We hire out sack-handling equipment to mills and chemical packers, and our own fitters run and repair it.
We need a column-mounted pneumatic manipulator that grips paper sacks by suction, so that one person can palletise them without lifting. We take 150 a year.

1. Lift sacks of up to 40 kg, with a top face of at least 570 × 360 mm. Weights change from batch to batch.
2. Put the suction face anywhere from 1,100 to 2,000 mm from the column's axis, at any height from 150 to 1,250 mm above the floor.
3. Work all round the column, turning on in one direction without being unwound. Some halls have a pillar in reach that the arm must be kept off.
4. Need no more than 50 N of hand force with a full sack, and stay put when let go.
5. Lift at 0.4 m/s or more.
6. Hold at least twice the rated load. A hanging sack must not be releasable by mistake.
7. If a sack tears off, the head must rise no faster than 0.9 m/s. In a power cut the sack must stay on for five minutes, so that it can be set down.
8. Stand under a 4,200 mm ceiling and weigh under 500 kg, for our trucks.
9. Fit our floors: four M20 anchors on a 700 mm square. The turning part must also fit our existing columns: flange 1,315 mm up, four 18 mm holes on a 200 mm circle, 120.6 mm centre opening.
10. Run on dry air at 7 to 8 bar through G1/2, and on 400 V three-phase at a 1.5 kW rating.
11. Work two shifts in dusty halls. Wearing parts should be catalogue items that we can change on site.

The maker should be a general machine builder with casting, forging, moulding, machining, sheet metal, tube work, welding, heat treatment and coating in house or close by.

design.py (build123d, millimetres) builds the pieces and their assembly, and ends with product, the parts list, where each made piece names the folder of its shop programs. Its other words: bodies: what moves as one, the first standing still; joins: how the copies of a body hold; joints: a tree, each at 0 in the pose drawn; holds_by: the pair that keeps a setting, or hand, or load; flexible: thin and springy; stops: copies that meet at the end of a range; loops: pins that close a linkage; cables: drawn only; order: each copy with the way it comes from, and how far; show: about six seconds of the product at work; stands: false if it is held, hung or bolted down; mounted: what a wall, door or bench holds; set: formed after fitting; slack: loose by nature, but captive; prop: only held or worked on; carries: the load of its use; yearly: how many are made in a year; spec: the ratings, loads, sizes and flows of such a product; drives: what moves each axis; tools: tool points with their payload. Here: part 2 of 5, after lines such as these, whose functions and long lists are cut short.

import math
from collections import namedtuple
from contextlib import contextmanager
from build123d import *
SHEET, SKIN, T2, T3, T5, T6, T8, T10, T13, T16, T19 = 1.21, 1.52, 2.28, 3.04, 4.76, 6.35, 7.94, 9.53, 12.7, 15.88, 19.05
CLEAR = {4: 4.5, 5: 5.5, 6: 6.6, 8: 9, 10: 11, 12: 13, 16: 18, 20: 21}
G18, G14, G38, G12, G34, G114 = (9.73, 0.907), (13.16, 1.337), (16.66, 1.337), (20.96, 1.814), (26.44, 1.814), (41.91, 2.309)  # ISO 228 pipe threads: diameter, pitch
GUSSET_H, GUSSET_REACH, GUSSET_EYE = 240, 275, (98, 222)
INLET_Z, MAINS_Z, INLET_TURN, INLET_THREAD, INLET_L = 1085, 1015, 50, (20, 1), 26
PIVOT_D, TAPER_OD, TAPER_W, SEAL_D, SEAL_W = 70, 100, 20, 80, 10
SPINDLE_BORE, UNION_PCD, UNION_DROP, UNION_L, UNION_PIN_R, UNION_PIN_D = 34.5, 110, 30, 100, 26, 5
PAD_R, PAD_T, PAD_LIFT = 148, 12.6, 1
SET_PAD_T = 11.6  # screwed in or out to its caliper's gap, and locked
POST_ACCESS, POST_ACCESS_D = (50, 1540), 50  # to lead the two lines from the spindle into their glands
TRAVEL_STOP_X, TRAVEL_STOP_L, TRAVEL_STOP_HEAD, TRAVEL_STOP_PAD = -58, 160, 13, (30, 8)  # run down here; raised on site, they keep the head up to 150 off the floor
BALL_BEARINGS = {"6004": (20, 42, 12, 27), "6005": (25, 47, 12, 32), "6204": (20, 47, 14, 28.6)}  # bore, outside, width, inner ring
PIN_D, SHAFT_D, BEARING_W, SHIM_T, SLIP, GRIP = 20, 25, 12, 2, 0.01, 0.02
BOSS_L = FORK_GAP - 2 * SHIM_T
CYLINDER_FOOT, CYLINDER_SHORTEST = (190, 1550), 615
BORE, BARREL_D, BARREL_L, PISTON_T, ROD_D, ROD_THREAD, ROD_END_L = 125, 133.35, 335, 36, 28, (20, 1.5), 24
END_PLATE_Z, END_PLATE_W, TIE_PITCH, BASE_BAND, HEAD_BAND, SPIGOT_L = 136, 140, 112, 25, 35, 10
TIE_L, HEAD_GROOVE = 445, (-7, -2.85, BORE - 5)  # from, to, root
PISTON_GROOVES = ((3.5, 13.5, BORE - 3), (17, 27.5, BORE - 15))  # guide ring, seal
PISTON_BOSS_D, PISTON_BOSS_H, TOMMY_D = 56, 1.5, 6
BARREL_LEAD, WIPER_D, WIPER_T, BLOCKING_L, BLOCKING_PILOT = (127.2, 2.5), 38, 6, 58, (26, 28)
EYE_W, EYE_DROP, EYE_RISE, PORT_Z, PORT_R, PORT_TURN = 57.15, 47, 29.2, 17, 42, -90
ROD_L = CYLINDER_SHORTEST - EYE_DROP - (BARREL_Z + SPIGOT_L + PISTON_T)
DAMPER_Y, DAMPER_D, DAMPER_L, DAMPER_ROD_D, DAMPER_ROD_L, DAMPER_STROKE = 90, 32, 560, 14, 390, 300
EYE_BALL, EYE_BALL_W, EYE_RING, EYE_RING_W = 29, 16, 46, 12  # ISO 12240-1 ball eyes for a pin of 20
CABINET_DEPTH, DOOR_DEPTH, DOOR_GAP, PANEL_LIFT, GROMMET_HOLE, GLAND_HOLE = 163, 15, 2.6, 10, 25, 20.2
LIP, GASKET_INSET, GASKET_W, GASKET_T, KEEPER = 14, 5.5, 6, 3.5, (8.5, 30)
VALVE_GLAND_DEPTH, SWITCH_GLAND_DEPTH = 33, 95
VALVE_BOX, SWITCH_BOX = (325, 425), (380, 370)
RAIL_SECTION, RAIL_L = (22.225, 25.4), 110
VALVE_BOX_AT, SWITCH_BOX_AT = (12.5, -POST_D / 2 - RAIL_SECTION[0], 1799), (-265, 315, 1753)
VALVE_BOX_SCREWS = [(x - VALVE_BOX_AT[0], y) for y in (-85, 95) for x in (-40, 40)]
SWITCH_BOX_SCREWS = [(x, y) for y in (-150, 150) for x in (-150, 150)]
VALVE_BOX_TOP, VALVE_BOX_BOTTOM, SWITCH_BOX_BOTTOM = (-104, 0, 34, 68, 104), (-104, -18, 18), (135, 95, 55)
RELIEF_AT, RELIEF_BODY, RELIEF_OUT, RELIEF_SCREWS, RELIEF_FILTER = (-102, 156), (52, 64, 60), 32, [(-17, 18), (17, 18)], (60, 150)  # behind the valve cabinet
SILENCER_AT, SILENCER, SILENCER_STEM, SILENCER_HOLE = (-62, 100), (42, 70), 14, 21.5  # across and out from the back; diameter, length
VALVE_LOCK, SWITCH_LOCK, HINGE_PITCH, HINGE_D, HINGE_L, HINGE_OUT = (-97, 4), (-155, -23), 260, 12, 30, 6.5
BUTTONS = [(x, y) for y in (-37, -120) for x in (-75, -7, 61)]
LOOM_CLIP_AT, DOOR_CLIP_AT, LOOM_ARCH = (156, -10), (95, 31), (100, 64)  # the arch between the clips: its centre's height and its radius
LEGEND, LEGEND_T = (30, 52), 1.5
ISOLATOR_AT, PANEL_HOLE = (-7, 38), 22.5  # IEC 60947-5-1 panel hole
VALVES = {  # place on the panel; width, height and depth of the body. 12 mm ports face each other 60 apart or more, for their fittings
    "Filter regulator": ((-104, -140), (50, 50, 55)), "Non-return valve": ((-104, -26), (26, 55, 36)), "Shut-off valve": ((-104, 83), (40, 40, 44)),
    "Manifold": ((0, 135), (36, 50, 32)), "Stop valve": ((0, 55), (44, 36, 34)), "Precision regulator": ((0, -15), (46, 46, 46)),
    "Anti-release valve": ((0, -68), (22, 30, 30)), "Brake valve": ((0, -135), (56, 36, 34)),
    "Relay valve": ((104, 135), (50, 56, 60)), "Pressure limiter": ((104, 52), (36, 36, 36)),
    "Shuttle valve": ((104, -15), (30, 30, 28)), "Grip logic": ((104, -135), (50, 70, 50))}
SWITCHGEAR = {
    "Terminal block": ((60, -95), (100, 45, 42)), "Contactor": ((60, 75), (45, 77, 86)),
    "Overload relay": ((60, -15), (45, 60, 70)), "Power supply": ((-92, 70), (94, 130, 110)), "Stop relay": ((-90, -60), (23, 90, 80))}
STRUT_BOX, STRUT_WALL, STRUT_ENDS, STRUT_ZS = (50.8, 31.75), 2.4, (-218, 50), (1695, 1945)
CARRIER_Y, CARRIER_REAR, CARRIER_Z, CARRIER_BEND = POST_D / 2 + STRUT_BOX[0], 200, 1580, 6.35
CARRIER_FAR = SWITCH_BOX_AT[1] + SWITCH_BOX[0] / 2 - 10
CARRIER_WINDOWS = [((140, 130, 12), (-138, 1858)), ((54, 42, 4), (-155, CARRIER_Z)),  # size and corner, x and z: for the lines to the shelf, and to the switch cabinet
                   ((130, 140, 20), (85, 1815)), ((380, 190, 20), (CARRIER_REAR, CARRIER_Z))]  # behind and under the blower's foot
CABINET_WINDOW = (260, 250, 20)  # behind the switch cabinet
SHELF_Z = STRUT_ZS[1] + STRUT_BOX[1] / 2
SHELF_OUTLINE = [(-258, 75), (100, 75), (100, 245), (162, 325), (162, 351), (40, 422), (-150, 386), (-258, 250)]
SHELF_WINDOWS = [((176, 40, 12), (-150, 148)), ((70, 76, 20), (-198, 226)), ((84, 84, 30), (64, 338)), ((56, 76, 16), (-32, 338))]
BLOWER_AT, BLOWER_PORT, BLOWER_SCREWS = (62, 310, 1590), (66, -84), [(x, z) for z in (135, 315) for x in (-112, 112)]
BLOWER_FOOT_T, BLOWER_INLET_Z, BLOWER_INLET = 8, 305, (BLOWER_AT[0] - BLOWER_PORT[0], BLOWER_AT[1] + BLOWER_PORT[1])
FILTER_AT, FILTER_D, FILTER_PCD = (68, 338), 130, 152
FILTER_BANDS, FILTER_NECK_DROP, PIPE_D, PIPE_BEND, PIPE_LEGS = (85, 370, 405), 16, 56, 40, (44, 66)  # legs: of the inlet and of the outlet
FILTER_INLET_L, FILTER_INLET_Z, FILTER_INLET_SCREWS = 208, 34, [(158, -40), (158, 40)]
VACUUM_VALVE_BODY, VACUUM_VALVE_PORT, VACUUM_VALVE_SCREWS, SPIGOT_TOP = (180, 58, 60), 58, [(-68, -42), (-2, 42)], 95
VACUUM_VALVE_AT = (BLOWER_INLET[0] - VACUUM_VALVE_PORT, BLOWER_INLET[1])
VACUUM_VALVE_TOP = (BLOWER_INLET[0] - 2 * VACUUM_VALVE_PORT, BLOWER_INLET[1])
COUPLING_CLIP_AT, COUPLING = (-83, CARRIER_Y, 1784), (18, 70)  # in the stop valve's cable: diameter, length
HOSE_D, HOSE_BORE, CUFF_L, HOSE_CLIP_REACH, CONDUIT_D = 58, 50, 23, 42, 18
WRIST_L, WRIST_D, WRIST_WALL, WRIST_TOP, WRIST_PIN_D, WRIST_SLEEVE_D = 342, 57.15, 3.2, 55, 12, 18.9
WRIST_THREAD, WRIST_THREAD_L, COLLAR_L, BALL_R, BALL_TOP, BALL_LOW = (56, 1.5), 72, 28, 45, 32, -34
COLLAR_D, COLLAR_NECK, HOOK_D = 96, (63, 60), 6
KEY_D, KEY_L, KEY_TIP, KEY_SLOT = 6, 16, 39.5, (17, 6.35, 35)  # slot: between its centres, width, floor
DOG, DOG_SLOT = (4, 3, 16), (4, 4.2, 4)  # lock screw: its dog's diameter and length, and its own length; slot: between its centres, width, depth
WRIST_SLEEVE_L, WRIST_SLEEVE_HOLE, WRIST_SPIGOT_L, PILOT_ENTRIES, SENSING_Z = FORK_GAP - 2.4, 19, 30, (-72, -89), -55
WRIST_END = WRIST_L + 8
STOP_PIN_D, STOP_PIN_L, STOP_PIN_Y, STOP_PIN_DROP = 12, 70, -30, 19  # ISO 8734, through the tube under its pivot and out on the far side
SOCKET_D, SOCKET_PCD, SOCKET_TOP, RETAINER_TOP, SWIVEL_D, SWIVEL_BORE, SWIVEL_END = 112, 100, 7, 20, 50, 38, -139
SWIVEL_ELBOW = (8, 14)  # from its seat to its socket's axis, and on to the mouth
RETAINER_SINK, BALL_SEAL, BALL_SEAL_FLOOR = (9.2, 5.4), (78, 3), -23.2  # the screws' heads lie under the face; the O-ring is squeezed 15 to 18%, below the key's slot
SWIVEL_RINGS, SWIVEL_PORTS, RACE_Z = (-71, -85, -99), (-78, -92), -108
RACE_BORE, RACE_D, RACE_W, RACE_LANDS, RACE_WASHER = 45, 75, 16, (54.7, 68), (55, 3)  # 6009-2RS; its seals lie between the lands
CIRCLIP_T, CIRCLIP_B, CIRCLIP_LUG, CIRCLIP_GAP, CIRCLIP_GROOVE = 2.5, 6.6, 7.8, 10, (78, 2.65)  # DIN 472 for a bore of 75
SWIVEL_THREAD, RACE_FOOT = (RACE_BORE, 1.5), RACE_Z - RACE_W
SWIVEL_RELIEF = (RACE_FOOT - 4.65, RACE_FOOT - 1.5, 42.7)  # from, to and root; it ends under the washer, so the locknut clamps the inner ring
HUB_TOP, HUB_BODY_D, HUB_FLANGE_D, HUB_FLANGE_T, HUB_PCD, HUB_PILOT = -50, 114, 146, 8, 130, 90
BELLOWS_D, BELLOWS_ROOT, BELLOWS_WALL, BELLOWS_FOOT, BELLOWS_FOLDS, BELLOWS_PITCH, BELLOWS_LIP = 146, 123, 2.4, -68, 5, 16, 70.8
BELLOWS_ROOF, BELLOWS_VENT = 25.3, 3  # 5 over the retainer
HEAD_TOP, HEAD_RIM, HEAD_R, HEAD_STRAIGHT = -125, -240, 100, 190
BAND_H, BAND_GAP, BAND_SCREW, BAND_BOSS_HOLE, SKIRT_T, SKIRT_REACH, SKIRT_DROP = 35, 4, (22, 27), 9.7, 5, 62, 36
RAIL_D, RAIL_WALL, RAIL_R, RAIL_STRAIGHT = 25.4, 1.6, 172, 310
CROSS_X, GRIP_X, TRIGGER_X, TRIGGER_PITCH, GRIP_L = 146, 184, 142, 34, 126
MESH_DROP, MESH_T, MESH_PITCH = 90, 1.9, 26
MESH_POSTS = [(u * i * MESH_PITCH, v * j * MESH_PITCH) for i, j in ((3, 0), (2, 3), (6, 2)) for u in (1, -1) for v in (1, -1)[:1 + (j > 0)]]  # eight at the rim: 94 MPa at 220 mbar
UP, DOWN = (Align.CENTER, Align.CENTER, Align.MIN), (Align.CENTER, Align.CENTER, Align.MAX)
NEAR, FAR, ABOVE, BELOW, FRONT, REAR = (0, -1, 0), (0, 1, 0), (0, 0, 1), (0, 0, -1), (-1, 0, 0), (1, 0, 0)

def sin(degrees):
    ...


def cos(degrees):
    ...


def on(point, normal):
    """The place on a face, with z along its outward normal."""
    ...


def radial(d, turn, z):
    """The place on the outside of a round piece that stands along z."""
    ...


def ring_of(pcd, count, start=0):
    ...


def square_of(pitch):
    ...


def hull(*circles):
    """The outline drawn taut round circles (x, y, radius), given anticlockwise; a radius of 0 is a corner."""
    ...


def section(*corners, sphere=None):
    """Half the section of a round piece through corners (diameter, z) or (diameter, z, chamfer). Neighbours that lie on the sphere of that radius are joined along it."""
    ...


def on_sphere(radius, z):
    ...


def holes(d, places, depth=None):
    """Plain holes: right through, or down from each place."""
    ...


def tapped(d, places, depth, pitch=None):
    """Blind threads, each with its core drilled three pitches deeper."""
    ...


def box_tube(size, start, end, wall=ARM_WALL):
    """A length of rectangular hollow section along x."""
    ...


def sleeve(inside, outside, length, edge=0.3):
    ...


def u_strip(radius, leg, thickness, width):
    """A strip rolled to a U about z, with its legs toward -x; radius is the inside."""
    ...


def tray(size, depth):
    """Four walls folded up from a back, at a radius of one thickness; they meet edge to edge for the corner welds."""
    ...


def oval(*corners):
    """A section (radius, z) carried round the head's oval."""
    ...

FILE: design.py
def make_cylinder_head():
    """The top plate shuts the rod seal in; the port's cross hole meets a way down to the piston."""
    spigot, (low, high, root) = BORE - 0.2, HEAD_GROOVE
    with BuildPart() as head:
        revolve(section((32, -SPIGOT_L, 0.5), (spigot, -SPIGOT_L, 1), (spigot, low), (root, low), (root, high), (spigot, high), (spigot, 0),
                        (BARREL_D - 0.35, 0), (BARREL_D - 0.35, HEAD_BAND, 0.5), (36, HEAD_BAND, 0.5), (36, HEAD_BAND - 6.3),
                        (ROD_D + 0.5, HEAD_BAND - 6.3), (ROD_D + 0.5, 20), (32, 20)), Axis.Z)
        holes(G38[0], [radial(BARREL_D, PORT_TURN, PORT_Z)], 13)
        holes(15.5, [radial(BARREL_D, PORT_TURN, PORT_Z)], 32)
        holes(10, [on((PORT_R * cos(PORT_TURN), PORT_R * sin(PORT_TURN), -SPIGOT_L), (0, 0, -1))], SPIGOT_L + PORT_Z)
    return head.part


def make_piston():
    """Only its boss can meet the head, so that the port stays open to the whole face."""
    d, face = BORE - 0.6, PISTON_T - PISTON_BOSS_H
    grooves = [corner for low, high, root in PISTON_GROOVES for corner in ((d, low), (root, low), (root, high), (d, high))]
    with BuildPart() as piston:
        revolve(section((0, 0), (d, 0, 1), *grooves, (d, face, 1), (PISTON_BOSS_D, face), (PISTON_BOSS_D, PISTON_T, 0.5), (0, PISTON_T)), Axis.Z)
        tapped(ROD_THREAD[0], [(0, 0, PISTON_T)], ROD_END_L + 3, ROD_THREAD[1])
    return piston.part


def make_piston_rod():
    d, relief = ROD_THREAD[0], ROD_THREAD[0] - 2.4
    with BuildPart() as rod:
        revolve(section((0, -ROD_END_L), (d, -ROD_END_L, 1.2), (d, -3.15), (relief, -3.15), (relief, 0), (ROD_D - 0.03, 0, 1),
                        (ROD_D - 0.03, ROD_L, 1), (relief, ROD_L), (relief, ROD_L + 3.15), (d, ROD_L + 3.15),
                        (d, ROD_L + ROD_END_L, 1.2), (0, ROD_L + ROD_END_L)), Axis.Z)
        holes(TOMMY_D, [radial(ROD_D, 0, ROD_L - 7)])  # a bar holds the rod while piston and eye are tightened; it never reaches the seal
    return rod.part


def make_rod_eye():
    seat = BALL_BEARINGS["6004"][1] - GRIP
    with BuildPart() as eye:
        with Locations((0, (EYE_RISE - EYE_DROP) / 2, 0)):
            Box(EYE_W, EYE_RISE + EYE_DROP, BOSS_L)
        Hole(18)
        for side in (1, -1):
            mouth = on((0, 0, side * BOSS_L / 2), (0, 0, side))
            holes(seat, [mouth], BEARING_W)
            with Locations(mouth):
                Cone(seat / 2, seat / 2 + 0.5, 0.5, align=DOWN, mode=Mode.SUBTRACT)
        holes(ROD_THREAD[0], [on((0, -EYE_DROP, 0), (0, -1, 0))], EYE_DROP - 10)
    return eye.part


# Cabinets

def valve_glands():
    return [on((x, side * VALVE_BOX[1] / 2, VALVE_GLAND_DEPTH), (0, side, 0)) for side, row in ((1, VALVE_BOX_TOP), (-1, VALVE_BOX_BOTTOM)) for x in row]


def switch_glands():
    return [on((x, -SWITCH_BOX[1] / 2, SWITCH_GLAND_DEPTH), (0, -1, 0)) for x in SWITCH_BOX_BOTTOM]


def silencer_port():
    return on((SILENCER_AT[0], -VALVE_BOX[1] / 2, SILENCER_AT[1]), NEAR)


def relief_screws():
    return [(RELIEF_AT[0] + x, RELIEF_AT[1] + y) for x, y in RELIEF_SCREWS]


def make_cabinet_rail():
    with BuildPart() as rail:
        Box(RAIL_L, *RAIL_SECTION[::-1], align=DOWN)
        holes(8, [(x + VALVE_BOX_AT[0], 0) for x, _ in VALVE_BOX_SCREWS[:2]])
    return rail.part


def make_valve_cabinet():
    with BuildPart() as cabinet:
        add(tray(VALVE_BOX, CABINET_DEPTH))
        holes(CLEAR[8], VALVE_BOX_SCREWS)
        holes(CLEAR[5], relief_screws())
        holes(GROMMET_HOLE, valve_glands(), SHEET)
        holes(SILENCER_HOLE, [silencer_port()], SHEET)
    return cabinet.part


def make_switch_cabinet():
    with BuildPart() as cabinet:
        add(tray(SWITCH_BOX, CABINET_DEPTH))
        holes(CLEAR[8], SWITCH_BOX_SCREWS)
        holes(GLAND_HOLE, switch_glands(), SHEET)
    return cabinet.part


def door(size, lock, devices=()):
    with BuildPart() as part:
        add(tray(size, DOOR_DEPTH))
        holes(19.3, [(-lock[0], lock[1])])
        for x, y in devices:
            holes(PANEL_HOLE, [(-x, y)])
    return part.part


def make_valve_door():
    return door(VALVE_BOX, VALVE_LOCK)


def make_switch_door():
    return door(SWITCH_BOX, SWITCH_LOCK, [ISOLATOR_AT, *BUTTONS])


def lip(size, lock):
    """Welded flush into the mouth of a cabinet, and of its door, for the gasket. The brake can't turn it in from the walls"""
    with BuildPart() as frame:
        with BuildSketch():
            RectangleRounded(size[0] - 2 * SHEET - 0.1, size[1] - 2 * SHEET - 0.1, 1)
            RectangleRounded(size[0] - 2 * LIP, size[1] - 2 * LIP, 3, mode=Mode.SUBTRACT)
            with Locations((LIP - size[0] / 2, lock[1])):  # the lock's keeper
                RectangleRounded(2 * KEEPER[0], KEEPER[1], 3)
        extrude(amount=T3)
    return frame.part


def make_valve_lip():
    return lip(VALVE_BOX, VALVE_LOCK)


def make_switch_lip():
    return lip(SWITCH_BOX, SWITCH_LOCK)


def unit_screws(at, size):
    return [(at[0] + side * (size[0] / 2 + 7), at[1]) for side in (1, -1)]


def panel(size, lock, screws, units):
    with BuildPart() as plate:
        with BuildSketch():
            RectangleRounded(size[0] - 34, size[1] - 40, 6)
            with Locations((LIP - size[0] / 2, lock[1])):  # passes the lock's keeper
                RectangleRounded(2 * KEEPER[0] + 6, KEEPER[1] + 6, 4, mode=Mode.SUBTRACT)
        extrude(amount=T6)
        holes(CLEAR[8], screws)
        holes(5, [place for unit in units.values() for place in unit_screws(*unit)])
    return plate.part


def make_valve_panel():
    return panel(VALVE_BOX, VALVE_LOCK, VALVE_BOX_SCREWS, VALVES)


def make_switch_panel():
    with BuildPart() as plate:
        add(panel(SWITCH_BOX, SWITCH_LOCK, SWITCH_BOX_SCREWS, SWITCHGEAR))
        holes(5, [LOOM_CLIP_AT])
    return plate.part


# Vacuum unit

def make_strut():
    return box_tube(STRUT_BOX, *STRUT_ENDS, STRUT_WALL)


def make_carrier():
    """One bent plate: the side leaf takes the blower, the front leaf the switch cabinet. It stands where it lies in the turret."""
    front, (_, middle, level) = SWITCH_BOX_AT[0], SWITCH_BOX_AT
    with BuildPart() as carrier:
        with BuildSketch(Plane.XY.offset(CARRIER_Z)) as plan:
            for inset, radius, mode in ((0, CARRIER_BEND + T5, Mode.ADD), (T5, CARRIER_BEND, Mode.SUBTRACT)):
                with Locations((front + inset, CARRIER_Y + inset)):
                    RectangleRounded(900, 900, radius, align=Align.MIN, mode=mode)
            with Locations((CARRIER_REAR, CARRIER_FAR)):
                Rectangle(900, 900, align=Align.MAX, mode=Mode.INTERSECT)
        extrude(amount=SHELF_Z - CARRIER_Z)
        for window, (x, z) in CARRIER_WINDOWS:
            with BuildSketch(Plane((x, CARRIER_Y, z), x_dir=(1, 0, 0), z_dir=(0, -1, 0))):
                RectangleRounded(*window)
        with BuildSketch(Plane((front, middle, level), x_dir=(0, 1, 0), z_dir=(-1, 0, 0))):
            RectangleRounded(*CABINET_WINDOW)
        extrude(amount=-T5, mode=Mode.SUBTRACT)
        holes(CLEAR[8], [on((BLOWER_AT[0] + x, CARRIER_Y, BLOWER_AT[2] + z), (0, -1, 0)) for x, z in BLOWER_SCREWS], T5)
        holes(CLEAR[8], [on((front, middle - x, level + y), (-1, 0, 0)) for x, y in SWITCH_BOX_SCREWS], T5)
        holes(5, [on(COUPLING_CLIP_AT, NEAR)], T5)
    return carrier.part


def filter_screws():
    """From the filter's axis, with x along its inlet."""
    return [*ring_of(FILTER_PCD, 3, 60), *FILTER_INLET_SCREWS]


def make_shelf():
    with BuildPart() as shelf:
        with BuildSketch() as outline:
            Polygon(*SHELF_OUTLINE, align=None)
            fillet(outline.vertices(), 10)
            for window, place in SHELF_WINDOWS:
                with Locations(place):
                    RectangleRounded(*window, mode=Mode.SUBTRACT)
        extrude(amount=T6)
        holes(HOSE_D + 20, [BLOWER_INLET])  # passes the hose with its clip
        holes(6, [(FILTER_AT[0] - x, FILTER_AT[1] - y) for x, y in filter_screws()])
        holes(6, [(VACUUM_VALVE_AT[0] + x, VACUUM_VALVE_AT[1] + y) for x, y in VACUUM_VALVE_SCREWS])
    return shelf.part


# Wrist

def make_wrist_tube():
    d, bore, shoulder = WRIST_THREAD[0], WRIST_D - 2 * WRIST_WALL, WRIST_THREAD_L - WRIST_END
    with BuildPart() as tube:
        revolve(section((bore, -WRIST_END), (d, -WRIST_END, 1), (d, shoulder), (WRIST_D, shoulder), (WRIST_D, WRIST_TOP, 1), (bore, WRIST_TOP)), Axis.Z)
        holes(WRIST_SLEEVE_HOLE, [on((0, WRIST_D, 0), (0, 1, 0))], 2 * WRIST_D)
        holes(STOP_PIN_D - GRIP, [on((0, WRIST_D, -STOP_PIN_DROP), FAR)], 2 * WRIST_D)  # grips the stop pin airtight
        holes(8, [radial(WRIST_D, 90, z) for z in PILOT_ENTRIES], 6)  # for the triggers' tubes
        holes(5, [radial(WRIST_D, 90, SENSING_Z)], 6)  # for the vacuum sensor's tube
        with BuildSketch(Plane(radial(WRIST_D, -90, -WRIST_L))):  # more than two pitches long, so the lock screw finds it wherever the threads start
            SlotCenterToCenter(*DOG_SLOT[:2])
        extrude(amount=-DOG_SLOT[2], mode=Mode.SUBTRACT)
    return tube.part


def make_hose_spigot():
    plug, bore = WRIST_D - 2 * WRIST_WALL - 0.15, 44.45
    with BuildPart() as spigot:
        revolve(section((bore, -12), (plug, -12, 0.5), (plug, 5), (HOSE_BORE, 5.3), (HOSE_BORE, WRIST_SPIGOT_L, 1), (bore, WRIST_SPIGOT_L)), Axis.Z)
    return spigot.part


def make_wrist_sleeve():
    return sleeve(14, WRIST_SLEEVE_D, WRIST_SLEEVE_L)


def make_wrist_collar():
    """A hook spanner jams it on the ball."""
    (neck, rise), bore = COLLAR_NECK, WRIST_D + 0.6
    with BuildPart() as collar:
        revolve(section((WRIST_THREAD[0], 0), (61, 0, 0.3), (61, 12), (COLLAR_D, 12, 1), (COLLAR_D, COLLAR_L, 5), (neck, COLLAR_L),
                        (neck, COLLAR_L + rise, 1), (bore, COLLAR_L + rise, 0.5), (bore, COLLAR_L), (WRIST_THREAD[0], COLLAR_L)), Axis.Z)
        holes(HOOK_D, [radial(COLLAR_D, turn, 18) for turn in (0, 180)], 8)
    return collar.part


def make_wrist_ball():
    """The socket's key runs in its slot, so that it only tilts, and the swivel does all the turning. Opposite, a lock screw pins it to the tube."""
    length, width, floor = KEY_SLOT
    with BuildPart() as ball:
        revolve(section((WRIST_THREAD[0], BALL_LOW), on_sphere(BALL_R, BALL_LOW), on_sphere(BALL_R, BALL_TOP), (WRIST_THREAD[0], BALL_TOP), sphere=BALL_R), Axis.Z)
        with BuildSketch(Plane(radial(2 * floor, 90, 0))):
            SlotCenterToCenter(length, width)
        extrude(amount=BALL_R - floor, mode=Mode.SUBTRACT)
        holes(6, [radial(2 * BALL_R + 2, -90, 0)], BALL_R / 2)
    return ball.part


def make_ball_retainer():
    seat = BALL_R + 0.1
    with BuildPart() as retainer:
        revolve(section(on_sphere(seat, SOCKET_TOP), (SOCKET_D, SOCKET_TOP, 0.3), (SOCKET_D, RETAINER_TOP, 0.5), on_sphere(seat, RETAINER_TOP), sphere=seat), Axis.Z)
        holes(CLEAR[5], ring_of(SOCKET_PCD, 4, 45))
        holes(RETAINER_SINK[0], [(x, y, RETAINER_TOP) for x, y in ring_of(SOCKET_PCD, 4, 45)], RETAINER_SINK[1])
    return retainer.part


def swivel_grooves():
    """From, to and root of the grooves for the O-rings and of the pilot channels between them."""
    return sorted((z - w / 2, z + w / 2, root) for places, w, root in ((SWIVEL_RINGS, 3.15, 46.1), (SWIVEL_PORTS, 4.15, 47)) for z in places)


def make_ball_socket():
    """Its spigot is the swivel's hollow spindle: three O-rings part two pilot channels. A fourth, in a corner of the seat, shuts the suction off from the bellows."""
    seat, d, pocket = BALL_R + 0.1, SWIVEL_D - 0.03, BALL_SEAL[0] + 2 * BALL_SEAL[1]
    grooves = [corner for low, high, root in swivel_grooves() for corner in ((d, low), (root, low), (root, high), (d, high))]
    (low, high, relief), below = SWIVEL_RELIEF, lambda across: (across, -math.sqrt(seat ** 2 - across ** 2 / 4))
    with BuildPart() as socket:
        revolve(section((SWIVEL_BORE, SWIVEL_END, 0.5), (RACE_BORE, SWIVEL_END, 1), (RACE_BORE, low), (relief, low), (relief, high), (RACE_BORE, high), (RACE_BORE, RACE_Z),
                        (d, RACE_Z, 0.5), *grooves, (d, HUB_TOP + 2), (SOCKET_D, HUB_TOP + 2, 8), (SOCKET_D, SOCKET_TOP, 0.3), (2 * seat, SOCKET_TOP, 0.5),
                        on_sphere(seat, 0), below(pocket), (pocket, BALL_SEAL_FLOOR), on_sphere(seat, BALL_SEAL_FLOOR), below(SWIVEL_BORE), sphere=seat), Axis.Z)
        tapped(5, [(x, y, SOCKET_TOP) for x, y in ring_of(SOCKET_PCD, 4, 45)], 15)
        holes(5, [radial(SWIVEL_D, turn, z) for turn, z in zip((0, 180), SWIVEL_PORTS)], 9)
        holes(KEY_D, [radial(SOCKET_D, 90, 0)], 14)
        holes(7, [radial(SOCKET_D, -90, 0)], 14)  # passes the ball's lock screw
    return socket.part


def circlip_groove():
    """From, to and root."""
    return RACE_FOOT - CIRCLIP_GROOVE[1], RACE_FOOT, CIRCLIP_GROOVE[0]


def make_swivel_hub():
    """It hangs by a shoulder on the outer ring of a sealed bearing; a circlip takes the thrust when the head is landed."""
    foot, bore, seat, (low, high, root) = HEAD_TOP - 20, SWIVEL_D + 0.4, RACE_D - GRIP, circlip_groove()
    with BuildPart() as hub:
        revolve(section((RACE_D + 0.2, foot, 1), (HUB_PILOT, foot, 1), (HUB_PILOT, HEAD_TOP), (HUB_FLANGE_D, HEAD_TOP, 0.5), (HUB_FLANGE_D, HEAD_TOP + HUB_FLANGE_T, 1),
                        (HUB_BODY_D, HEAD_TOP + HUB_FLANGE_T), (HUB_BODY_D, HUB_TOP, 1), (55, HUB_TOP, 0.5), (55, HUB_TOP - 15), (bore, HUB_TOP - 15, 1),
                        (bore, RACE_Z + 1.5), (RACE_LANDS[1], RACE_Z + 1.5), (RACE_LANDS[1], RACE_Z), (seat, RACE_Z),
                        (seat, high), (root, high), (root, low), (RACE_D + 0.2, low)), Axis.Z)
        holes(CLEAR[6], ring_of(HUB_PCD, 4, 45))
        for turn, z in zip((180, 0), SWIVEL_PORTS):
            holes(5, [radial(HUB_BODY_D, turn, z)], 8)
            holes(4.2, [radial(HUB_BODY_D, turn, z)], 34)
    return hub.part


def bellows_line():
    """The bellows' inside from its cuff up to the lip that wipes the ball, as (diameter, z)."""
    start, crest = BELLOWS_FOOT + 14, BELLOWS_D - 2 * BELLOWS_WALL
    folds = [(d, start + (k + f) * BELLOWS_PITCH) for k in range(BELLOWS_FOLDS) for d, f in ((BELLOWS_ROOT, 0.06), (crest, 0.44), (crest, 0.56), (BELLOWS_ROOT, 0.94))]
    return [(HUB_BODY_D - 0.4, BELLOWS_FOOT), (HUB_BODY_D - 0.4, start - 2), *folds[:-1], (BELLOWS_ROOT, BELLOWS_ROOF), (74.2, BELLOWS_ROOF)]


def make_bellows():
    inside, top = bellows_line(), BELLOWS_ROOF + BELLOWS_WALL
    outside = [(d + 2 * BELLOWS_WALL + 1.6 * (d == BELLOWS_ROOT), z) for d, z in inside[:-2]]
    with BuildPart() as bellows:
        revolve(section(*outside, (BELLOWS_ROOT + 4, top), (BELLOWS_LIP, top), *inside[::-1]), Axis.Z)
        holes(BELLOWS_VENT, [radial(BELLOWS_D, 0, inside[2][1] + 0.94 * BELLOWS_PITCH)], 20)  # in the lowest root: the roof carries no pressure
    return bellows.part


# Suction head

def make_head_top():
    with BuildPart() as top:
        extrude(hull((-HEAD_STRAIGHT / 2, 0, HEAD_R), (HEAD_STRAIGHT / 2, 0, HEAD_R)), T6)
        Hole(HUB_PILOT / 2 + 0.2)
        holes(6, ring_of(HUB_PCD, 4, 45))
    return top.part


def band_screws(radius):
    return [on((BAND_SCREW[0] - HEAD_STRAIGHT / 2, side * radius, BAND_SCREW[1]), (0, side, 0)) for side in (1, -1)]


def make_head_wall():
    with BuildPart() as wall:
        add(u_strip(HEAD_R - T2, HEAD_STRAIGHT / 2, T2, HEAD_TOP - T6 - HEAD_RIM))
        holes(BAND_BOSS_HOLE, band_screws(HEAD_R), T2)
    return wall.part


def make_band_boss():  # blind, and welded tight, so that the band's screws don't open the vacuum
    with BuildPart() as boss:
        revolve(section((0, -10), (9.5, -10), (9.5, BAND_GAP, 0.3), (0, BAND_GAP)), Axis.Z)
        tapped(5, [(0, 0, BAND_GAP)], 9.5)
    return boss.part


def make_rim_band():
    with BuildPart() as band:
        add(u_strip(HEAD_R + BAND_GAP, HEAD_STRAIGHT / 2 - 0.5, SKIN, BAND_H))
        holes(CLEAR[5], band_screws(HEAD_R + BAND_GAP + SKIN), SKIN)
    return band.part


def skirt_line():
    """The skirt's inside from its collar down to its lip, as (radius, z)."""
    return [(HEAD_R, 20), (HEAD_R, -4), (HEAD_R + 8, -13), (HEAD_R + 30, -22), (HEAD_R + SKIRT_REACH, -SKIRT_DROP)]


def make_skirt():
    return oval(*skirt_line(), (HEAD_R + SKIRT_REACH, 3 - SKIRT_DROP), (HEAD_R + 31, -18), (HEAD_R + 11, -9), (HEAD_R + SKIRT_T, -2), (HEAD_R + SKIRT_T, 20))

def make_mesh():  # keeps the sack out of the head
    r = HEAD_R - T2 - 2
    grid = [(MESH_PITCH * i, MESH_PITCH * j) for i in range(-7, 8) for j in range(-3, 4)]
    with BuildPart() as mesh:
        extrude(hull((-HEAD_STRAIGHT / 2, 0, r), (HEAD_STRAIGHT / 2, 0, r)), MESH_T)
        holes(18, [(x, y) for x, y in grid if math.hypot(max(abs(x) - HEAD_STRAIGHT / 2, 0), y) < r - 14 and (x, y) not in MESH_POSTS])
        holes(CLEAR[6], MESH_POSTS)
    return mesh.part


def trigger_screws():
    return [(0, side * TRIGGER_PITCH / 2) for side in (1, -1)]


def make_cross_plate():
    with BuildPart() as plate:
        with BuildSketch():
            with Locations((CROSS_X, 0)):
                SlotOverall(2 * RAIL_R + 12, 30, rotation=90)
            with Locations(((CROSS_X + GRIP_X) / 2, 0)):
                RectangleRounded(GRIP_X - CROSS_X + 46, 54, 12)
        extrude(amount=T6)
        holes(4, [(TRIGGER_X + x, y) for x, y in trigger_screws()])
    return plate.part


def make_rail_half():
    with BuildPart() as rail:
        with BuildLine() as path:
            Line((0, -RAIL_R), (RAIL_STRAIGHT / 2, -RAIL_R))
            CenterArc((RAIL_STRAIGHT / 2, 0), RAIL_R, -90, 180)
            Line((RAIL_STRAIGHT / 2, RAIL_R), (0, RAIL_R))
        with BuildSketch(Plane((0, -RAIL_R, 0), z_dir=(1, 0, 0))):
            Circle(RAIL_D / 2)
            Circle(RAIL_D / 2 - RAIL_WALL, mode=Mode.SUBTRACT)
        sweep(path=path.wire())
    return rail.part


def make_grip():
    with BuildPart() as grip:
        revolve(section((0, 0), (40, 0, 0.5), (40, 6), (29, 14), (33, GRIP_L / 2), (29, GRIP_L - 22), (37, GRIP_L - 12), (37, GRIP_L, 3), (0, GRIP_L)), Axis.Z)
        tapped(8, [on((0, 0, 0), (0, 0, -1))], 32)
        holes(9.5, [on((0, 0, 0), (0, 0, -1))], 2)  # clears the stud's flange
    return grip.part


# Standard parts

HEXAGON = {8: (13, 5.3), 10: (16, 6.4), 12: (18, 7.5), 16: (24, 10)}  # across flats, head height
CAP_HEAD = {4: (7, 4, 3), 5: (8.5, 5, 4), 6: (10, 6, 5), 8: (13, 8, 6), 10: (16, 10, 8)}  # diameter, height, key
BUTTON_HEAD = {4: (7.6, 2.2, 2.5), 5: (9.5, 2.75, 3), 6: (10.5, 3.3, 4), 8: (14, 4.4, 5)}
NUTS = {5: (8, 4.7), 8: (13, 6.8), 10: (16, 8.4), 16: (24, 14.8), 20: (30, 18)}
WASHERS = {16: (17, 30, 3), 20: (21, 37, 3)}


def hexagon(flats, height, z=0):
    with BuildPart() as prism:
        with BuildSketch(Plane.XY.offset(z)):
            RegularPolygon(flats / 2, 6, major_radius=False)
        extrude(amount=height)
    return prism.part


def make_bolt(d, length):
    with BuildPart() as bolt:
        add(hexagon(*HEXAGON[d]))
        Cylinder(d / 2, length, align=DOWN)
    return bolt.part


def make_cap_screw(d, length):
    head, height, key = CAP_HEAD[d]
    with BuildPart() as screw:
        revolve(section((0, -length), (d, -length, 0.5), (d, 0), (head, 0), (head, height, 0.1 * height), (0, height)), Axis.Z)
        add(hexagon(key, height, 0.45 * height), mode=Mode.SUBTRACT)
    return screw.part


def make_button_screw(d, length):
    head, height, key = BUTTON_HEAD[d]
    with BuildPart() as screw:
        revolve(section((0, -length), (d, -length, 0.5), (d, 0), (head, 0), (head, 0.15 * height), (0.8 * head, 0.66 * height), (0.42 * head, height), (0, height)), Axis.Z)
        add(hexagon(key, height, 0.4 * height), mode=Mode.SUBTRACT)
    return screw.part


def make_blind_rivet(d, grip):
    """As set."""
    with BuildPart() as rivet:
        revolve(section((0, -grip - d), (d, -grip - d), (7, -grip - 2), (7, -grip), (d, -grip), (d, 0), (9.5, 0), (9.5, 0.6), (3, 1.8), (3, 0.5), (0, 0.5)), Axis.Z)
    return rivet.part


def make_nut(d, flats=None, height=None):
    with BuildPart() as nut:
        add(hexagon(*((flats, height) if flats else NUTS[d])))
        Hole(d / 2)
    return nut.part


def make_locking_nut(d):
    flats, height = NUTS[d]
    with BuildPart() as nut:
        add(hexagon(flats, height))
        with Locations((0, 0, height)):
            Cone(0.47 * flats, 0.4 * flats, 0.3 * d, align=UP)
        Hole(d / 2)
    return nut.part


def make_weld_stud(d, flange, length):
    with BuildPart() as stud:
        revolve(section((0, 0), (flange, 0), (flange, 1), (d, 1), (d, length, 0.5), (0, length)), Axis.Z)
    return stud.part


RING_TERMINAL_HOLE = 5.3  # hole in the ring
RING_TERMINAL_B = 9.5  # ring's outer diameter
RING_TERMINAL_T = 0.8  # ring thickness
RING_TERMINAL_F = 7.3  # from the stud's axis to the sleeve
RING_TERMINAL_H = 10.5  # sleeve length
RING_TERMINAL_BARREL = 4.0  # barrel's outer diameter; its bore is BARREL - 2 T
RING_TERMINAL_BARRELL = 4.8  # barrel length
RING_TERMINAL_SLEEVE = 4.9  # sleeve diameter before crimping


def make_ring_terminal_terminal():
    with BuildPart() as terminal:
        with BuildSketch():
            Circle(RING_TERMINAL_B / 2)
            with Locations((RING_TERMINAL_F / 2 - 0.1, 0)):
                Rectangle(RING_TERMINAL_F - 0.2, 0.85 * RING_TERMINAL_BARREL)  # the neck, which runs into the barrel
            Circle(RING_TERMINAL_HOLE / 2, mode=Mode.SUBTRACT)
        extrude(amount=RING_TERMINAL_T)
        with BuildSketch(Plane.YZ.offset(RING_TERMINAL_F - 0.8)):
            with Locations((0, RING_TERMINAL_BARREL / 2)):
                Circle(RING_TERMINAL_BARREL / 2)
                Circle(RING_TERMINAL_BARREL / 2 - RING_TERMINAL_T, mode=Mode.SUBTRACT)
        extrude(amount=RING_TERMINAL_BARRELL)
    return terminal.part


def make_ring_terminal_sleeve():
    with BuildPart() as sleeve:
        with BuildSketch(Plane.YZ.offset(RING_TERMINAL_F)):
            with Locations((0, RING_TERMINAL_BARREL / 2)):
                Circle(RING_TERMINAL_SLEEVE / 2)
                Circle(RING_TERMINAL_BARREL / 2 + 0.03, mode=Mode.SUBTRACT)
        extrude(amount=RING_TERMINAL_H)
        fillet(sleeve.edges().filter_by(GeomType.CIRCLE).group_by(Axis.X)[-1].sort_by(SortBy.RADIUS)[-1], 0.2)
    return sleeve.part


SPRING_WASHER_OD = 9.2  # outer diameter, greatest
SPRING_WASHER_S = 1.2  # thickness, pressed flat
SPRING_WASHER_B = 1.8  # width of the section


def make_spring_washer_washer():
    with BuildPart() as washer:
        Cylinder(SPRING_WASHER_OD / 2, SPRING_WASHER_S, align=(Align.CENTER, Align.CENTER, Align.MIN))
        Cylinder(SPRING_WASHER_OD / 2 - SPRING_WASHER_B, 3 * SPRING_WASHER_S, mode=Mode.SUBTRACT)
        with Locations(Location((SPRING_WASHER_OD / 2, 0, SPRING_WASHER_S / 2), (30, 0, 0))):  # the slanting split
            Box(SPRING_WASHER_OD / 2, 0.12 * SPRING_WASHER_B + 0.1, 4 * SPRING_WASHER_S, mode=Mode.SUBTRACT)
    return washer.part


def make_ring(inside, outside, length):
    with BuildPart() as ring:
        Cylinder(outside / 2, length, align=UP)
        Hole(inside / 2)
    return ring.part


def make_threaded_rod(d, length):
    with BuildPart() as rod:
        revolve(section((0, -length), (d, -length, 0.6), (d, 0, 0.6), (0, 0)), Axis.Z)
    return rod.part


def make_o_ring(bore, cord):
    with BuildPart() as ring:
        Torus((bore + cord) / 2, cord / 2)
    return ring.part


def make_bearing_inner(code):
    bore, _, width, ring = BALL_BEARINGS[code]
    return make_ring(bore, ring, width)


def make_bearing_outer(code):
    _, outside, width, ring = BALL_BEARINGS[code]
    return sleeve(ring + 0.6, outside, width)


def make_race_outer():
    """With its two seals."""
    lip, land = RACE_LANDS[0] + 0.2, RACE_LANDS[1]
    with BuildPart() as ring:
        revolve(section((lip, 0.6), (land, 0.6), (land, 0), (RACE_D, 0, 0.8), (RACE_D, RACE_W, 0.8), (land, RACE_W), (land, RACE_W - 0.6), (lip, RACE_W - 0.6)), Axis.Z)
    return ring.part


def make_circlip():
    """Sprung into its groove; it thins toward its lugs."""
    r = CIRCLIP_GROOVE[0] / 2
    with BuildPart() as ring:
        with BuildSketch():
            Circle(r)
            with Locations((0, -0.2 * CIRCLIP_B)):
                Circle(r - 0.8 * CIRCLIP_B, mode=Mode.SUBTRACT)
            with Locations((0, -r)):
                RectangleRounded(CIRCLIP_GAP + 2 * CIRCLIP_LUG, 2 * CIRCLIP_LUG + 2, 2)
                Rectangle(CIRCLIP_GAP, r, mode=Mode.SUBTRACT)
            Circle(r, mode=Mode.INTERSECT)
        extrude(amount=CIRCLIP_T)
        holes(3, [(side * (CIRCLIP_GAP + CIRCLIP_LUG) / 2, CIRCLIP_LUG - r - 2.5) for side in (1, -1)])
    return ring.part


def make_standoff(d, flats, length):
    """Tapped at both ends; the mouth at its top clears a weld stud's flange."""
    with BuildPart() as post:
        add(hexagon(flats, length))
        holes(d, [on((0, 0, 0), (0, 0, -1)), (0, 0, length)], 2.5 * d)
        holes(d + 2, [(0, 0, length)], 2)
    return post.part


def make_taper_cup():
    with BuildPart() as cup:
        revolve(section((90.5, 0), (TAPER_OD, 0, 0.8), (TAPER_OD, 16), (97, 16)), Axis.Z)
    return cup.part


def make_taper_cone():
    """The inner ring with its rollers."""
    with BuildPart() as cone:
        revolve(section((PIVOT_D, 1), (90.85, 1), (96.95, 16), (84, 18), (84, TAPER_W), (PIVOT_D, TAPER_W, 0.8)), Axis.Z)
    return cone.part


def make_lip_seal(shaft, outside, width):
    with BuildPart() as seal:
        revolve(section((shaft + 1, 0), (outside, 0), (outside, width), (outside - 2.4, width), (outside - 2.4, 2), (shaft + 3, 2), (shaft + 3, width - 1),
                        (shaft - 0.5, width - 2)), Axis.Z)
    return seal.part


def make_piston_seal():
    """Its lips point up, toward the air."""
    root = PISTON_GROOVES[1][2]
    with BuildPart() as seal:
        revolve(section((root + 0.4, 0), (BORE - 0.8, 0), (BORE + 1.2, 8.8), (BORE - 1.4, 10), (BORE - 4.5, 4), (root + 4.5, 4), (root + 1.4, 10), (root - 1.2, 8.8)), Axis.Z)
    return seal.part


def make_slotted_nut(d, outside, width):
    with BuildPart() as nut:
        revolve(section((d, 0), (outside, 0), (outside, width, 3), (d, width)), Axis.Z)
        with PolarLocations(outside / 2, 4):
            Box(5, 7, 3 * width, mode=Mode.SUBTRACT)
    return nut.part


def make_flanged_bush():
    with BuildPart() as bush:
        revolve(section((WRIST_PIN_D + 0.02, -11), (14.02, -11), (14.02, 0), (20, 0), (20, 1), (WRIST_PIN_D + 0.02, 1)), Axis.Z)
    return bush.part


def make_buffer(d, height, stud, length):
    with BuildPart() as buffer:
        revolve(section((0, -height), (d, -height, 1), (d, 0), (stud, 0), (stud, length), (0, length)), Axis.Z)
    return buffer.part


def make_travel_stop():
    with BuildPart() as stop:
        add(make_bolt(16, TRAVEL_STOP_L))
        with Locations((0, 0, TRAVEL_STOP_HEAD)):
            Cylinder(TRAVEL_STOP_PAD[0] / 2, TRAVEL_STOP_HEAD - HEXAGON[16][1], align=DOWN)
    return stop.part


def make_travel_stop_pad():
    d, height = TRAVEL_STOP_PAD
    with BuildPart() as pad:
        revolve(section((0, 0), (d, 0), (d, height, 1), (0, height)), Axis.Z)
    return pad.part


def make_rod_wiper():
    with BuildPart() as wiper:
        revolve(section((ROD_D + 2, 0), (WIPER_D, 0, 0.5), (WIPER_D, WIPER_T), (ROD_D + 3, WIPER_T), (ROD_D - 0.4, WIPER_T + 1.3), (ROD_D - 0.4, WIPER_T + 0.5),
                        (ROD_D + 2, WIPER_T - 3)), Axis.Z)
    return wiper.part


def make_lock_screw():
    d, point, length = DOG
    with BuildPart() as screw:
        revolve(section((0, -length), (d, -length, 0.3), (d, point - length), (6, point - length), (6, 0, 0.5), (0, 0)), Axis.Z)
        add(hexagon(3, 4, -3.5), mode=Mode.SUBTRACT)
    return screw.part


def make_dowel(d, length):
    with BuildPart() as dowel:
        revolve(section((0, 0), (d, 0, 0.5), (d, length, 0.5), (0, length)), Axis.Z)
    return dowel.part


def make_blanking_plug():
    d = POST_ACCESS_D
    with BuildPart() as plug:
        revolve(section((d - 5, -13), (d + 0.4, -13, 1), (d + 0.4, 0), (d + 6, 0), (d + 6, 2, 0.8), (0, 2), (0, 0), (d - 5, 0)), Axis.Z)
    return plug.part


def make_air_inlet():
    """G1/2 outside, for the works' hose, and a push-in socket inside the column."""
    with BuildPart() as inlet:
        add(hexagon(27, 20))
        Cylinder(INLET_THREAD[0] / 2, INLET_L, align=DOWN)
        Hole(5)
        holes(G12[0], [(0, 0, 20)], 14)
        holes(12.1, [on((0, 0, -INLET_L), (0, 0, -1))], 18)
    return inlet.part


def make_silencer():
    d, length = SILENCER
    with BuildPart() as silencer:
        add(hexagon(27, 8))
        revolve(section((0, -SILENCER_STEM), (G12[0], -SILENCER_STEM, 1), (G12[0], 8), (d, 8, 2), (d, length, 5), (0, length)), Axis.Z)
        holes(12.1, [on((0, 0, -SILENCER_STEM), (0, 0, -1))], 18)
    return silencer.part


def make_swivel_elbow():
    rise, reach = SWIVEL_ELBOW
    with BuildPart() as elbow:
        add(make_fitting(5, 4, 8, rise + 4, 0))
        with Locations(Location((0, 0, rise), (0, 90, 0))):
            Cylinder(3.5, reach, align=UP)
        holes(2.5, [(0, 0, rise + 1)], rise + 5)
        holes(4.1, [on((reach, 0, rise), (1, 0, 0))], reach)
    return elbow.part


def make_fitting(d, thread, flats, height, bore):
    """A straight fitting, gland, plug or silencer: its thread points down from the hexagon."""
    with BuildPart() as fitting:
        add(hexagon(flats, 0.4 * height))
        revolve(section((0, -thread), (d, -thread, 0.5), (d, 0), (0.92 * flats, 0), (0.92 * flats, height, 1), (0, height)), Axis.Z)
        if bore:
            Hole(bore / 2)
    return fitting.part


def make_grommet():
    with BuildPart() as grommet:
        revolve(section((19, -SHEET - 3), (GROMMET_HOLE + 2, -SHEET - 3, 0.8), (GROMMET_HOLE + 2, -SHEET), (GROMMET_HOLE + 0.2, -SHEET), (GROMMET_HOLE + 0.2, 0),
                        (GROMMET_HOLE + 6, 0), (GROMMET_HOLE + 6, 3, 1), (19, 3)), Axis.Z)
    return grommet.part


def make_p_clip(d, reach, screw, width):
    with BuildPart() as clip:
        with Locations((0, -8, 0)):
            Box(width, reach + 8, 1, align=(Align.CENTER, Align.MIN, Align.MIN))
        with Locations(Location((0, reach, d / 2 + 1.3), (0, 90, 0))):
            Cylinder(d / 2 + 1.2, width)
            Cylinder(d / 2 + 0.2, width, mode=Mode.SUBTRACT)
        holes(CLEAR[screw], [(0, 0, 1)], 1)
    return clip.part


def make_band_clip(d):
    with BuildPart() as clip:
        Cylinder(d / 2 + 0.8, 9, align=UP)
        with Locations((-d / 2 - 3, 0, 4.5)):
            Box(7, 20, 9)
        Hole(d / 2)
    return clip.part


def make_hose_cuff():
    """The hose's plain end with its clip, from the tip of the spigot down."""
    with BuildPart() as cuff:
        Cylinder(HOSE_D / 2, CUFF_L, align=DOWN)
        with Locations((0, 0, -16)):
            add(make_band_clip(HOSE_D))
        Hole(HOSE_BORE / 2)
    return cuff.part


def make_chain():
    """For tying the arm when parked."""
    (x, y), pitch, rest = GUSSET_EYE, 21.6, 8.4
    side = T8 / 2 + 18
    joints = [Vector(x, rest + pitch * k, side) for k in range(10, 0, -1)] + [Vector(x - 6 * k, rest, side + math.sqrt(pitch ** 2 - 36) * k) for k in range(6)]
    with BuildPart() as link:
        with BuildSketch():
            SlotOverall(31, 18)
            SlotOverall(21, 8, mode=Mode.SUBTRACT)
        extrude(amount=2.5, both=True)
        chamfer(link.edges().filter_by(Plane.XY), 1.4)
    with BuildPart() as chain:
        with Locations(Location((x, y + 12.1, T8 / 2), (0, 90, 0))):
            Torus(16, 3)
        for k, (a, b) in enumerate(zip(joints, joints[1:])):
            square = (b - a).cross(Vector(0, 1, 0) if a.Y == b.Y else Vector(0, 0, 1))
            with Locations(Plane((a + b) / 2, x_dir=b - a, z_dir=square).location * Rot(45 + 90 * k, 0, 0)):
                add(link.part)
    return chain.part


# Bought units

def make_union_rotor():
    """Its stem slides into the spindle without being turned, and its pin drives it."""
    stem = SPINDLE_BORE - 0.1
    with BuildPart() as rotor:
        revolve(section((0, -60), (30, -60), (30, -10.5), (62, -10.5), (62, 0), (stem, 0), (stem, 14, 1), (0, 14)), Axis.Z)
        with Locations((UNION_PIN_R, 0, 0)):
            Cylinder(UNION_PIN_D / 2, 8, align=UP)
    return rotor.part


def make_union_stator():
    with BuildPart() as stator:
        Cylinder(39, UNION_L, align=DOWN)
        with BuildSketch():
            SlotCenterToCenter(UNION_PCD, 9.6, rotation=90)
        extrude(amount=-4)
        holes(30.1, [(0, 0, 0)], 49.1)
        holes(CLEAR[5], ring_of(UNION_PCD, 2, 90))
    return stator.part


def make_actuator_body(size):
    with BuildPart() as body:
        with BuildSketch():
            RectangleRounded(size.actuator_w, size.actuator_w, 9)
            with PolarLocations(size.actuator_w / 2, 4):
                RectangleRounded(7, 30, 3, mode=Mode.SUBTRACT)
        extrude(amount=size.actuator_l)
        holes(CLEAR[size.screw], square_of(size.pitch))
        holes(size.stud + 6.1, [on((0, 0, 0), (0, 0, -1))], 40)
    return body.part


def make_actuator_rod(size):
    with BuildPart() as rod:
        revolve(section((size.stud, 0), (size.stud + 6, 0), (size.stud + 6, 44), (0, 44), (0, size.stud + 6), (size.stud, size.stud + 6)), Axis.Z)
    return rod.part


def make_brake_pad(size):
    with BuildPart() as pad:
        revolve(section((0, -PAD_T), (size.pad, -PAD_T, 0.5), (size.pad, 0), (size.stud, 0), (size.stud, size.stud + 3, 0.8), (0, size.stud + 3)), Axis.Z)
    return pad.part


def make_set_pad(size):
    with BuildPart() as pad:
        revolve(section((0, -SET_PAD_T), (size.pad, -SET_PAD_T, 0.5), (size.pad, 0), (size.stud, 0), (size.stud, size.stud_l, 0.8), (0, size.stud_l)), Axis.Z)
        add(hexagon(size.stud / 2, size.stud / 2, size.stud_l - size.stud / 2), mode=Mode.SUBTRACT)
    return pad.part


def make_blocking_valve():
    """Screwed straight into the cylinder's port, with its pilot socket to one side and its exhaust button to the other."""
    reach, z = BLOCKING_PILOT
    with BuildPart() as valve:
        add(make_fitting(G38[0], 8, 24, BLOCKING_L, 0))
        for side, d, length in ((-1, 10, reach), (1, 8, 17)):
            with Locations(on((0, 0, z), (0, side, 0))):
                Cylinder(d / 2, length, align=UP)
        Hole(5)
    return valve.part


def make_eye_ball():
    r, half = EYE_BALL / 2, EYE_BALL_W / 2
    with BuildPart() as ball:
        revolve(section((PIN_D, -half, 0.5), on_sphere(r, -half), on_sphere(r, half), (PIN_D, half, 0.5), sphere=r), Axis.Z)
    return ball.part


def damper_eye():
    seat, half = EYE_BALL / 2 + 0.03, EYE_RING_W / 2
    with BuildPart() as eye:
        revolve(section(on_sphere(seat, -half), (EYE_RING, -half, 1), (EYE_RING, half, 1), on_sphere(seat, half), sphere=seat), Axis.Z)
    return Rot(90, 0, 0) * eye.part


def make_damper_body():
    """From its foot pin up. Oil passes its piston freely at a hand's speeds; when a lost sack lets the arm fly up, a flow valve meters it."""
    neck, bore, floor = EYE_RING / 2 - 3, DAMPER_ROD_D + 0.06, CYLINDER_SHORTEST - DAMPER_ROD_L - 15
    with BuildPart() as body:
        add(damper_eye())
        revolve(section((0, neck), (10, neck), (10, neck + 8), (DAMPER_D, neck + 14), (DAMPER_D, DAMPER_L, 2), (bore, DAMPER_L), (bore, floor), (0, floor)), Axis.Z)
    return body.part


def make_damper_rod():
    neck = 3 - EYE_RING / 2
    with BuildPart() as rod:
        add(damper_eye())
        revolve(section((0, -DAMPER_ROD_L), (DAMPER_ROD_D, -DAMPER_ROD_L, 1), (DAMPER_ROD_D, neck - 8), (10, neck - 6), (10, neck), (0, neck)), Axis.Z)
    return rod.part


def make_door_gasket(size):
    """A hollow bead on the door's lip, which the cabinet's lip flattens by a quarter with 25 N a metre. It is drawn full"""
    with BuildPart() as gasket:
        with BuildSketch(Plane.XY.offset(DOOR_DEPTH)):
            for inset, mode in ((GASKET_INSET, Mode.ADD), (GASKET_INSET + GASKET_W, Mode.SUBTRACT)):
                Rectangle(size[0] - 2 * inset, size[1] - 2 * inset, mode=mode)
        extrude(amount=GASKET_T)
    return gasket.part


def make_hinge_pin_half():
    with BuildPart() as half:
        extrude(hull((0, 0, HINGE_D / 2), (-HINGE_OUT, 8, 0), (-HINGE_OUT, 3, 0)), -HINGE_L / 2, dir=(0, 0, 1))
        revolve(section((0, 0), (6, 0), (6, 10, 0.8), (0, 10)), Axis.Z)
    return half.part


def make_hinge_socket_half():
    with BuildPart() as half:
        extrude(hull((0, 0, HINGE_D / 2), (-HINGE_OUT, -3, 0), (-HINGE_OUT, -8, 0)), HINGE_L / 2, dir=(0, 0, 1))
        holes(6.2, [(0, 0, 11)], 11)
    return half.part


CAM_T, CAM_Z = 3, -DOOR_DEPTH - DOOR_GAP - T3 - 0.1  # the cam turns in under the keeper of the cabinet's lip


def make_lock_barrel():
    with BuildPart() as barrel:
        revolve(section((13.1, CAM_Z + 0.1), (19, CAM_Z + 0.1), (19, 0), (23, 0), (23, 2.5, 1), (13.1, 2.5)), Axis.Z)
    return barrel.part


def make_lock_plug():
    with BuildPart() as plug:
        revolve(section((0, CAM_Z - CAM_T - 1), (8, CAM_Z - CAM_T - 1), (8, CAM_Z), (13, CAM_Z), (13, 2.6), (16, 2.6), (16, 4), (0, 4)), Axis.Z)
        with BuildSketch(Plane.YZ):
            with Locations((0, 14)):
                RectangleRounded(22, 22, 6)
        extrude(amount=1.2, both=True)
    return plug.part


def make_lock_cam(reach):
    with BuildPart() as cam:
        extrude(hull((8 - reach, 0, 8), (0, 0, 8)), CAM_T)
        Hole(4)
        with BuildSketch(Plane.YZ.offset(-10)):  # bevelled flanks draw the door onto its gasket
            for side in (1, -1):
                Polygon(*[(2 * side, CAM_T), (8 * side, CAM_T - 2), (8 * side, CAM_T)][::side], align=None)
        extrude(amount=-reach, mode=Mode.SUBTRACT)
    return cam.part


def make_panel_device(lens):
    """A 22 mm button or lamp; lens is how far its face stands out."""
    with BuildPart() as device:
        revolve(section((0, -44), (20, -44), (20, -14), (22, -14), (22, 0), (29.5, 0), (29.5, 8, 1), (24, 8), (24, lens, 1.5), (0, lens)), Axis.Z)
    return device.part


def make_legend_holder():
    """Clamped under a button's bezel, with the frame for its legend above."""
    width, height = LEGEND
    with BuildPart() as holder:
        with BuildSketch():
            with Locations((0, (height - width) / 2)):
                RectangleRounded(width, height, 3)
        extrude(amount=LEGEND_T)
        with Locations((0, height - width / 2 - 10, 0)):
            Box(width - 2, 18, 3.5, align=UP)
        with Locations((0, height - width / 2 - 10, 2.5)):
            Box(width - 5, 15, 1, align=UP, mode=Mode.SUBTRACT)
        Hole(PANEL_HOLE / 2)
    return holder.part


def make_isolator_plate():
    with BuildPart() as plate:
        with BuildSketch():
            RectangleRounded(66, 66, 5)
        extrude(amount=8)
        Cylinder(11, 14, align=DOWN)
        Hole(4.05)
    return plate.part


def make_isolator_knob():
    with BuildPart() as knob:
        revolve(section((0, -14), (8, -14), (8, 8.1), (46, 8.1), (46, 16, 2), (0, 16)), Axis.Z)
        with BuildSketch(Plane.XY.offset(16)):
            SlotOverall(46, 12, rotation=90)
        extrude(amount=16)
    return knob.part


def make_isolator_block():
    with BuildPart() as block:
        Box(48, 52, 60, align=DOWN)
        holes(22, [(0, 0, 0)], 14)
    return block.part


def make_panel_unit(name):
    """A valve or a piece of switchgear, on a foot with two ears."""
    _, (width, height, depth) = {**VALVES, **SWITCHGEAR}[name]
    with BuildPart() as unit:
        with BuildSketch():
            RectangleRounded(width, height, 3)
        extrude(amount=depth)
        with BuildSketch():
            SlotCenterToCenter(width + 14, 12)
        extrude(amount=5)
        holes(CLEAR[5], unit_screws((0, 0), (width,)))
        with Locations((0, 0, depth)):
            if name in VALVES:  # knob, gauge or bonnet
                Cylinder(0.38 * min(width, height), 0.5 * depth, align=UP)
            else:  # the face between the two rows of terminals
                Box(width - 8, 0.5 * height, 8, align=UP)
    return unit.part


def relief_intake():
    return on((0, -RELIEF_BODY[1] / 2, -RELIEF_OUT), NEAR)


def make_relief_valve():
    """It only hangs on the cabinet's back, and breathes through a filter of its own."""
    with BuildPart() as valve:
        Box(*RELIEF_BODY, align=DOWN)
        with Locations(Location((-RELIEF_BODY[0] / 2, 0, -RELIEF_OUT), (0, -90, 0))):
            Cylinder(HOSE_BORE / 2, CUFF_L, align=UP)
        holes(G114[0], [relief_intake()], 18)
        holes(5, RELIEF_SCREWS, 12)
    return valve.part


def make_relief_filter():
    d, length = RELIEF_FILTER
    with BuildPart() as element:
        revolve(section((34, -16), (G114[0], -16, 1), (G114[0], 0), (48, 0), (48, 8), (d, 8, 2), (d, 20), (d - 3, 20), (d - 3, length - 12), (d, length - 12),
                        (d, length, 2), (0, length), (0, length - 12), (34, length - 12)), Axis.Z)
    return element.part


def make_blower():
    foot = CARRIER_Y + T5 - BLOWER_AT[1]
    with BuildPart() as blower:
        revolve(section((0, 0), (280, 0, 18), (280, 92, 18), (140, 92), (140, 265), (152, 265), (152, 340, 14), (0, 340)), Axis.Z)
        with Locations((0, 0, 46)), PolarLocations(135, 18):
            Box(30, 5, 60)
        for side in (1, -1):
            with Locations((side * BLOWER_PORT[0], BLOWER_PORT[1], 80)):
                Cylinder(36, 190, align=UP)
                Cylinder(30 if side > 0 else HOSE_BORE / 2, 265 if side > 0 else BLOWER_INLET_Z - 80, align=UP)
            with Locations((side * BLOWER_PORT[0], foot, 190)):
                Box(12, BLOWER_PORT[1] - foot, 130, align=(Align.CENTER, Align.MIN, Align.CENTER))
        with Locations((0, foot, 225)):
            Box(250, BLOWER_FOOT_T, 206, align=(Align.CENTER, Align.MIN, Align.CENTER))
        with Locations((0, 60, 190)):
            Box(90, 55, 90, align=(Align.CENTER, Align.MIN, Align.CENTER))
        holes(CLEAR[8], [on((x, foot + BLOWER_FOOT_T, z), (0, 1, 0)) for x, z in BLOWER_SCREWS], BLOWER_FOOT_T)
    return blower.part


def make_filter_base():
    """The dust falls into it."""
    with BuildPart() as base:
        revolve(section((0, 0), (FILTER_D + 4, 0), (FILTER_D + 4, FILTER_BANDS[0]), (FILTER_D - 4, FILTER_BANDS[0]), (FILTER_D - 4, 4), (0, 4)), Axis.Z)
        holes(PIPE_D - 12, [radial(FILTER_D + 4, 0, FILTER_INLET_Z)], 12)
        with PolarLocations(FILTER_PCD / 2 - 3, 3, 60):
            Box(22, 18, 6, align=UP)
        holes(CLEAR[6], [(x, y, 6) for x, y in ring_of(FILTER_PCD, 3, 60)], 6)
    return base.part


def make_filter_canister():
    return make_ring(FILTER_D - 3, FILTER_D, FILTER_BANDS[1] - FILTER_BANDS[0])


def make_filter_lid():
    height = FILTER_BANDS[2] - FILTER_BANDS[1]
    with BuildPart() as lid:
        revolve(section((0, 0), (FILTER_D + 8, 0), (FILTER_D + 8, height, 3), (70, height + 14), (0, height + 14)), Axis.Z)
        with Locations(radial(FILTER_D + 2, 0, height - FILTER_NECK_DROP)):
            Cylinder(PIPE_D / 2 - 6, 24, align=UP)
    return lid.part


def filter_pipe(start, reach, side, leg):
    """Out along x, then up (1) or down (-1) to a hose spigot."""
    with BuildPart() as pipe:
        with BuildLine(Plane.XZ) as path:
            Line((start, 0), (reach - PIPE_BEND, 0))
            CenterArc((reach - PIPE_BEND, side * PIPE_BEND), PIPE_BEND, -90 * side, 90 * side)
            Line((reach, side * PIPE_BEND), (reach, side * leg))
        with BuildSketch(Plane((start, 0, 0), z_dir=(1, 0, 0))):
            Circle(PIPE_D / 2)
            Circle(PIPE_D / 2 - 6, mode=Mode.SUBTRACT)
        sweep(path=path.wire())
        with Locations(on((reach, 0, side * leg), (0, 0, side))):
            add(make_ring(PIPE_D - 12, HOSE_BORE, CUFF_L))
    return pipe.part


def make_filter_inlet():
    x, half = FILTER_INLET_SCREWS[1]
    with BuildPart() as inlet:
        with Locations((0, 0, FILTER_INLET_Z)):
            add(filter_pipe(FILTER_D / 2 + 2, FILTER_INLET_L, 1, PIPE_LEGS[0]))
        with Locations((x, 0, 0)):
            Box(20, 2 * half + 18, 6, align=UP)
            Box(20, 24, 11, align=UP)
        holes(CLEAR[6], [(x, y, 6) for x, y in FILTER_INLET_SCREWS], 6)
    return inlet.part


def make_filter_elbow():
    return filter_pipe(FILTER_D / 2 + 4, math.dist(FILTER_AT, VACUUM_VALVE_TOP), -1, PIPE_LEGS[1])


def vent_port():
    return on((VACUUM_VALVE_BODY[0] / 2, 0, VACUUM_VALVE_BODY[2] / 2), REAR)
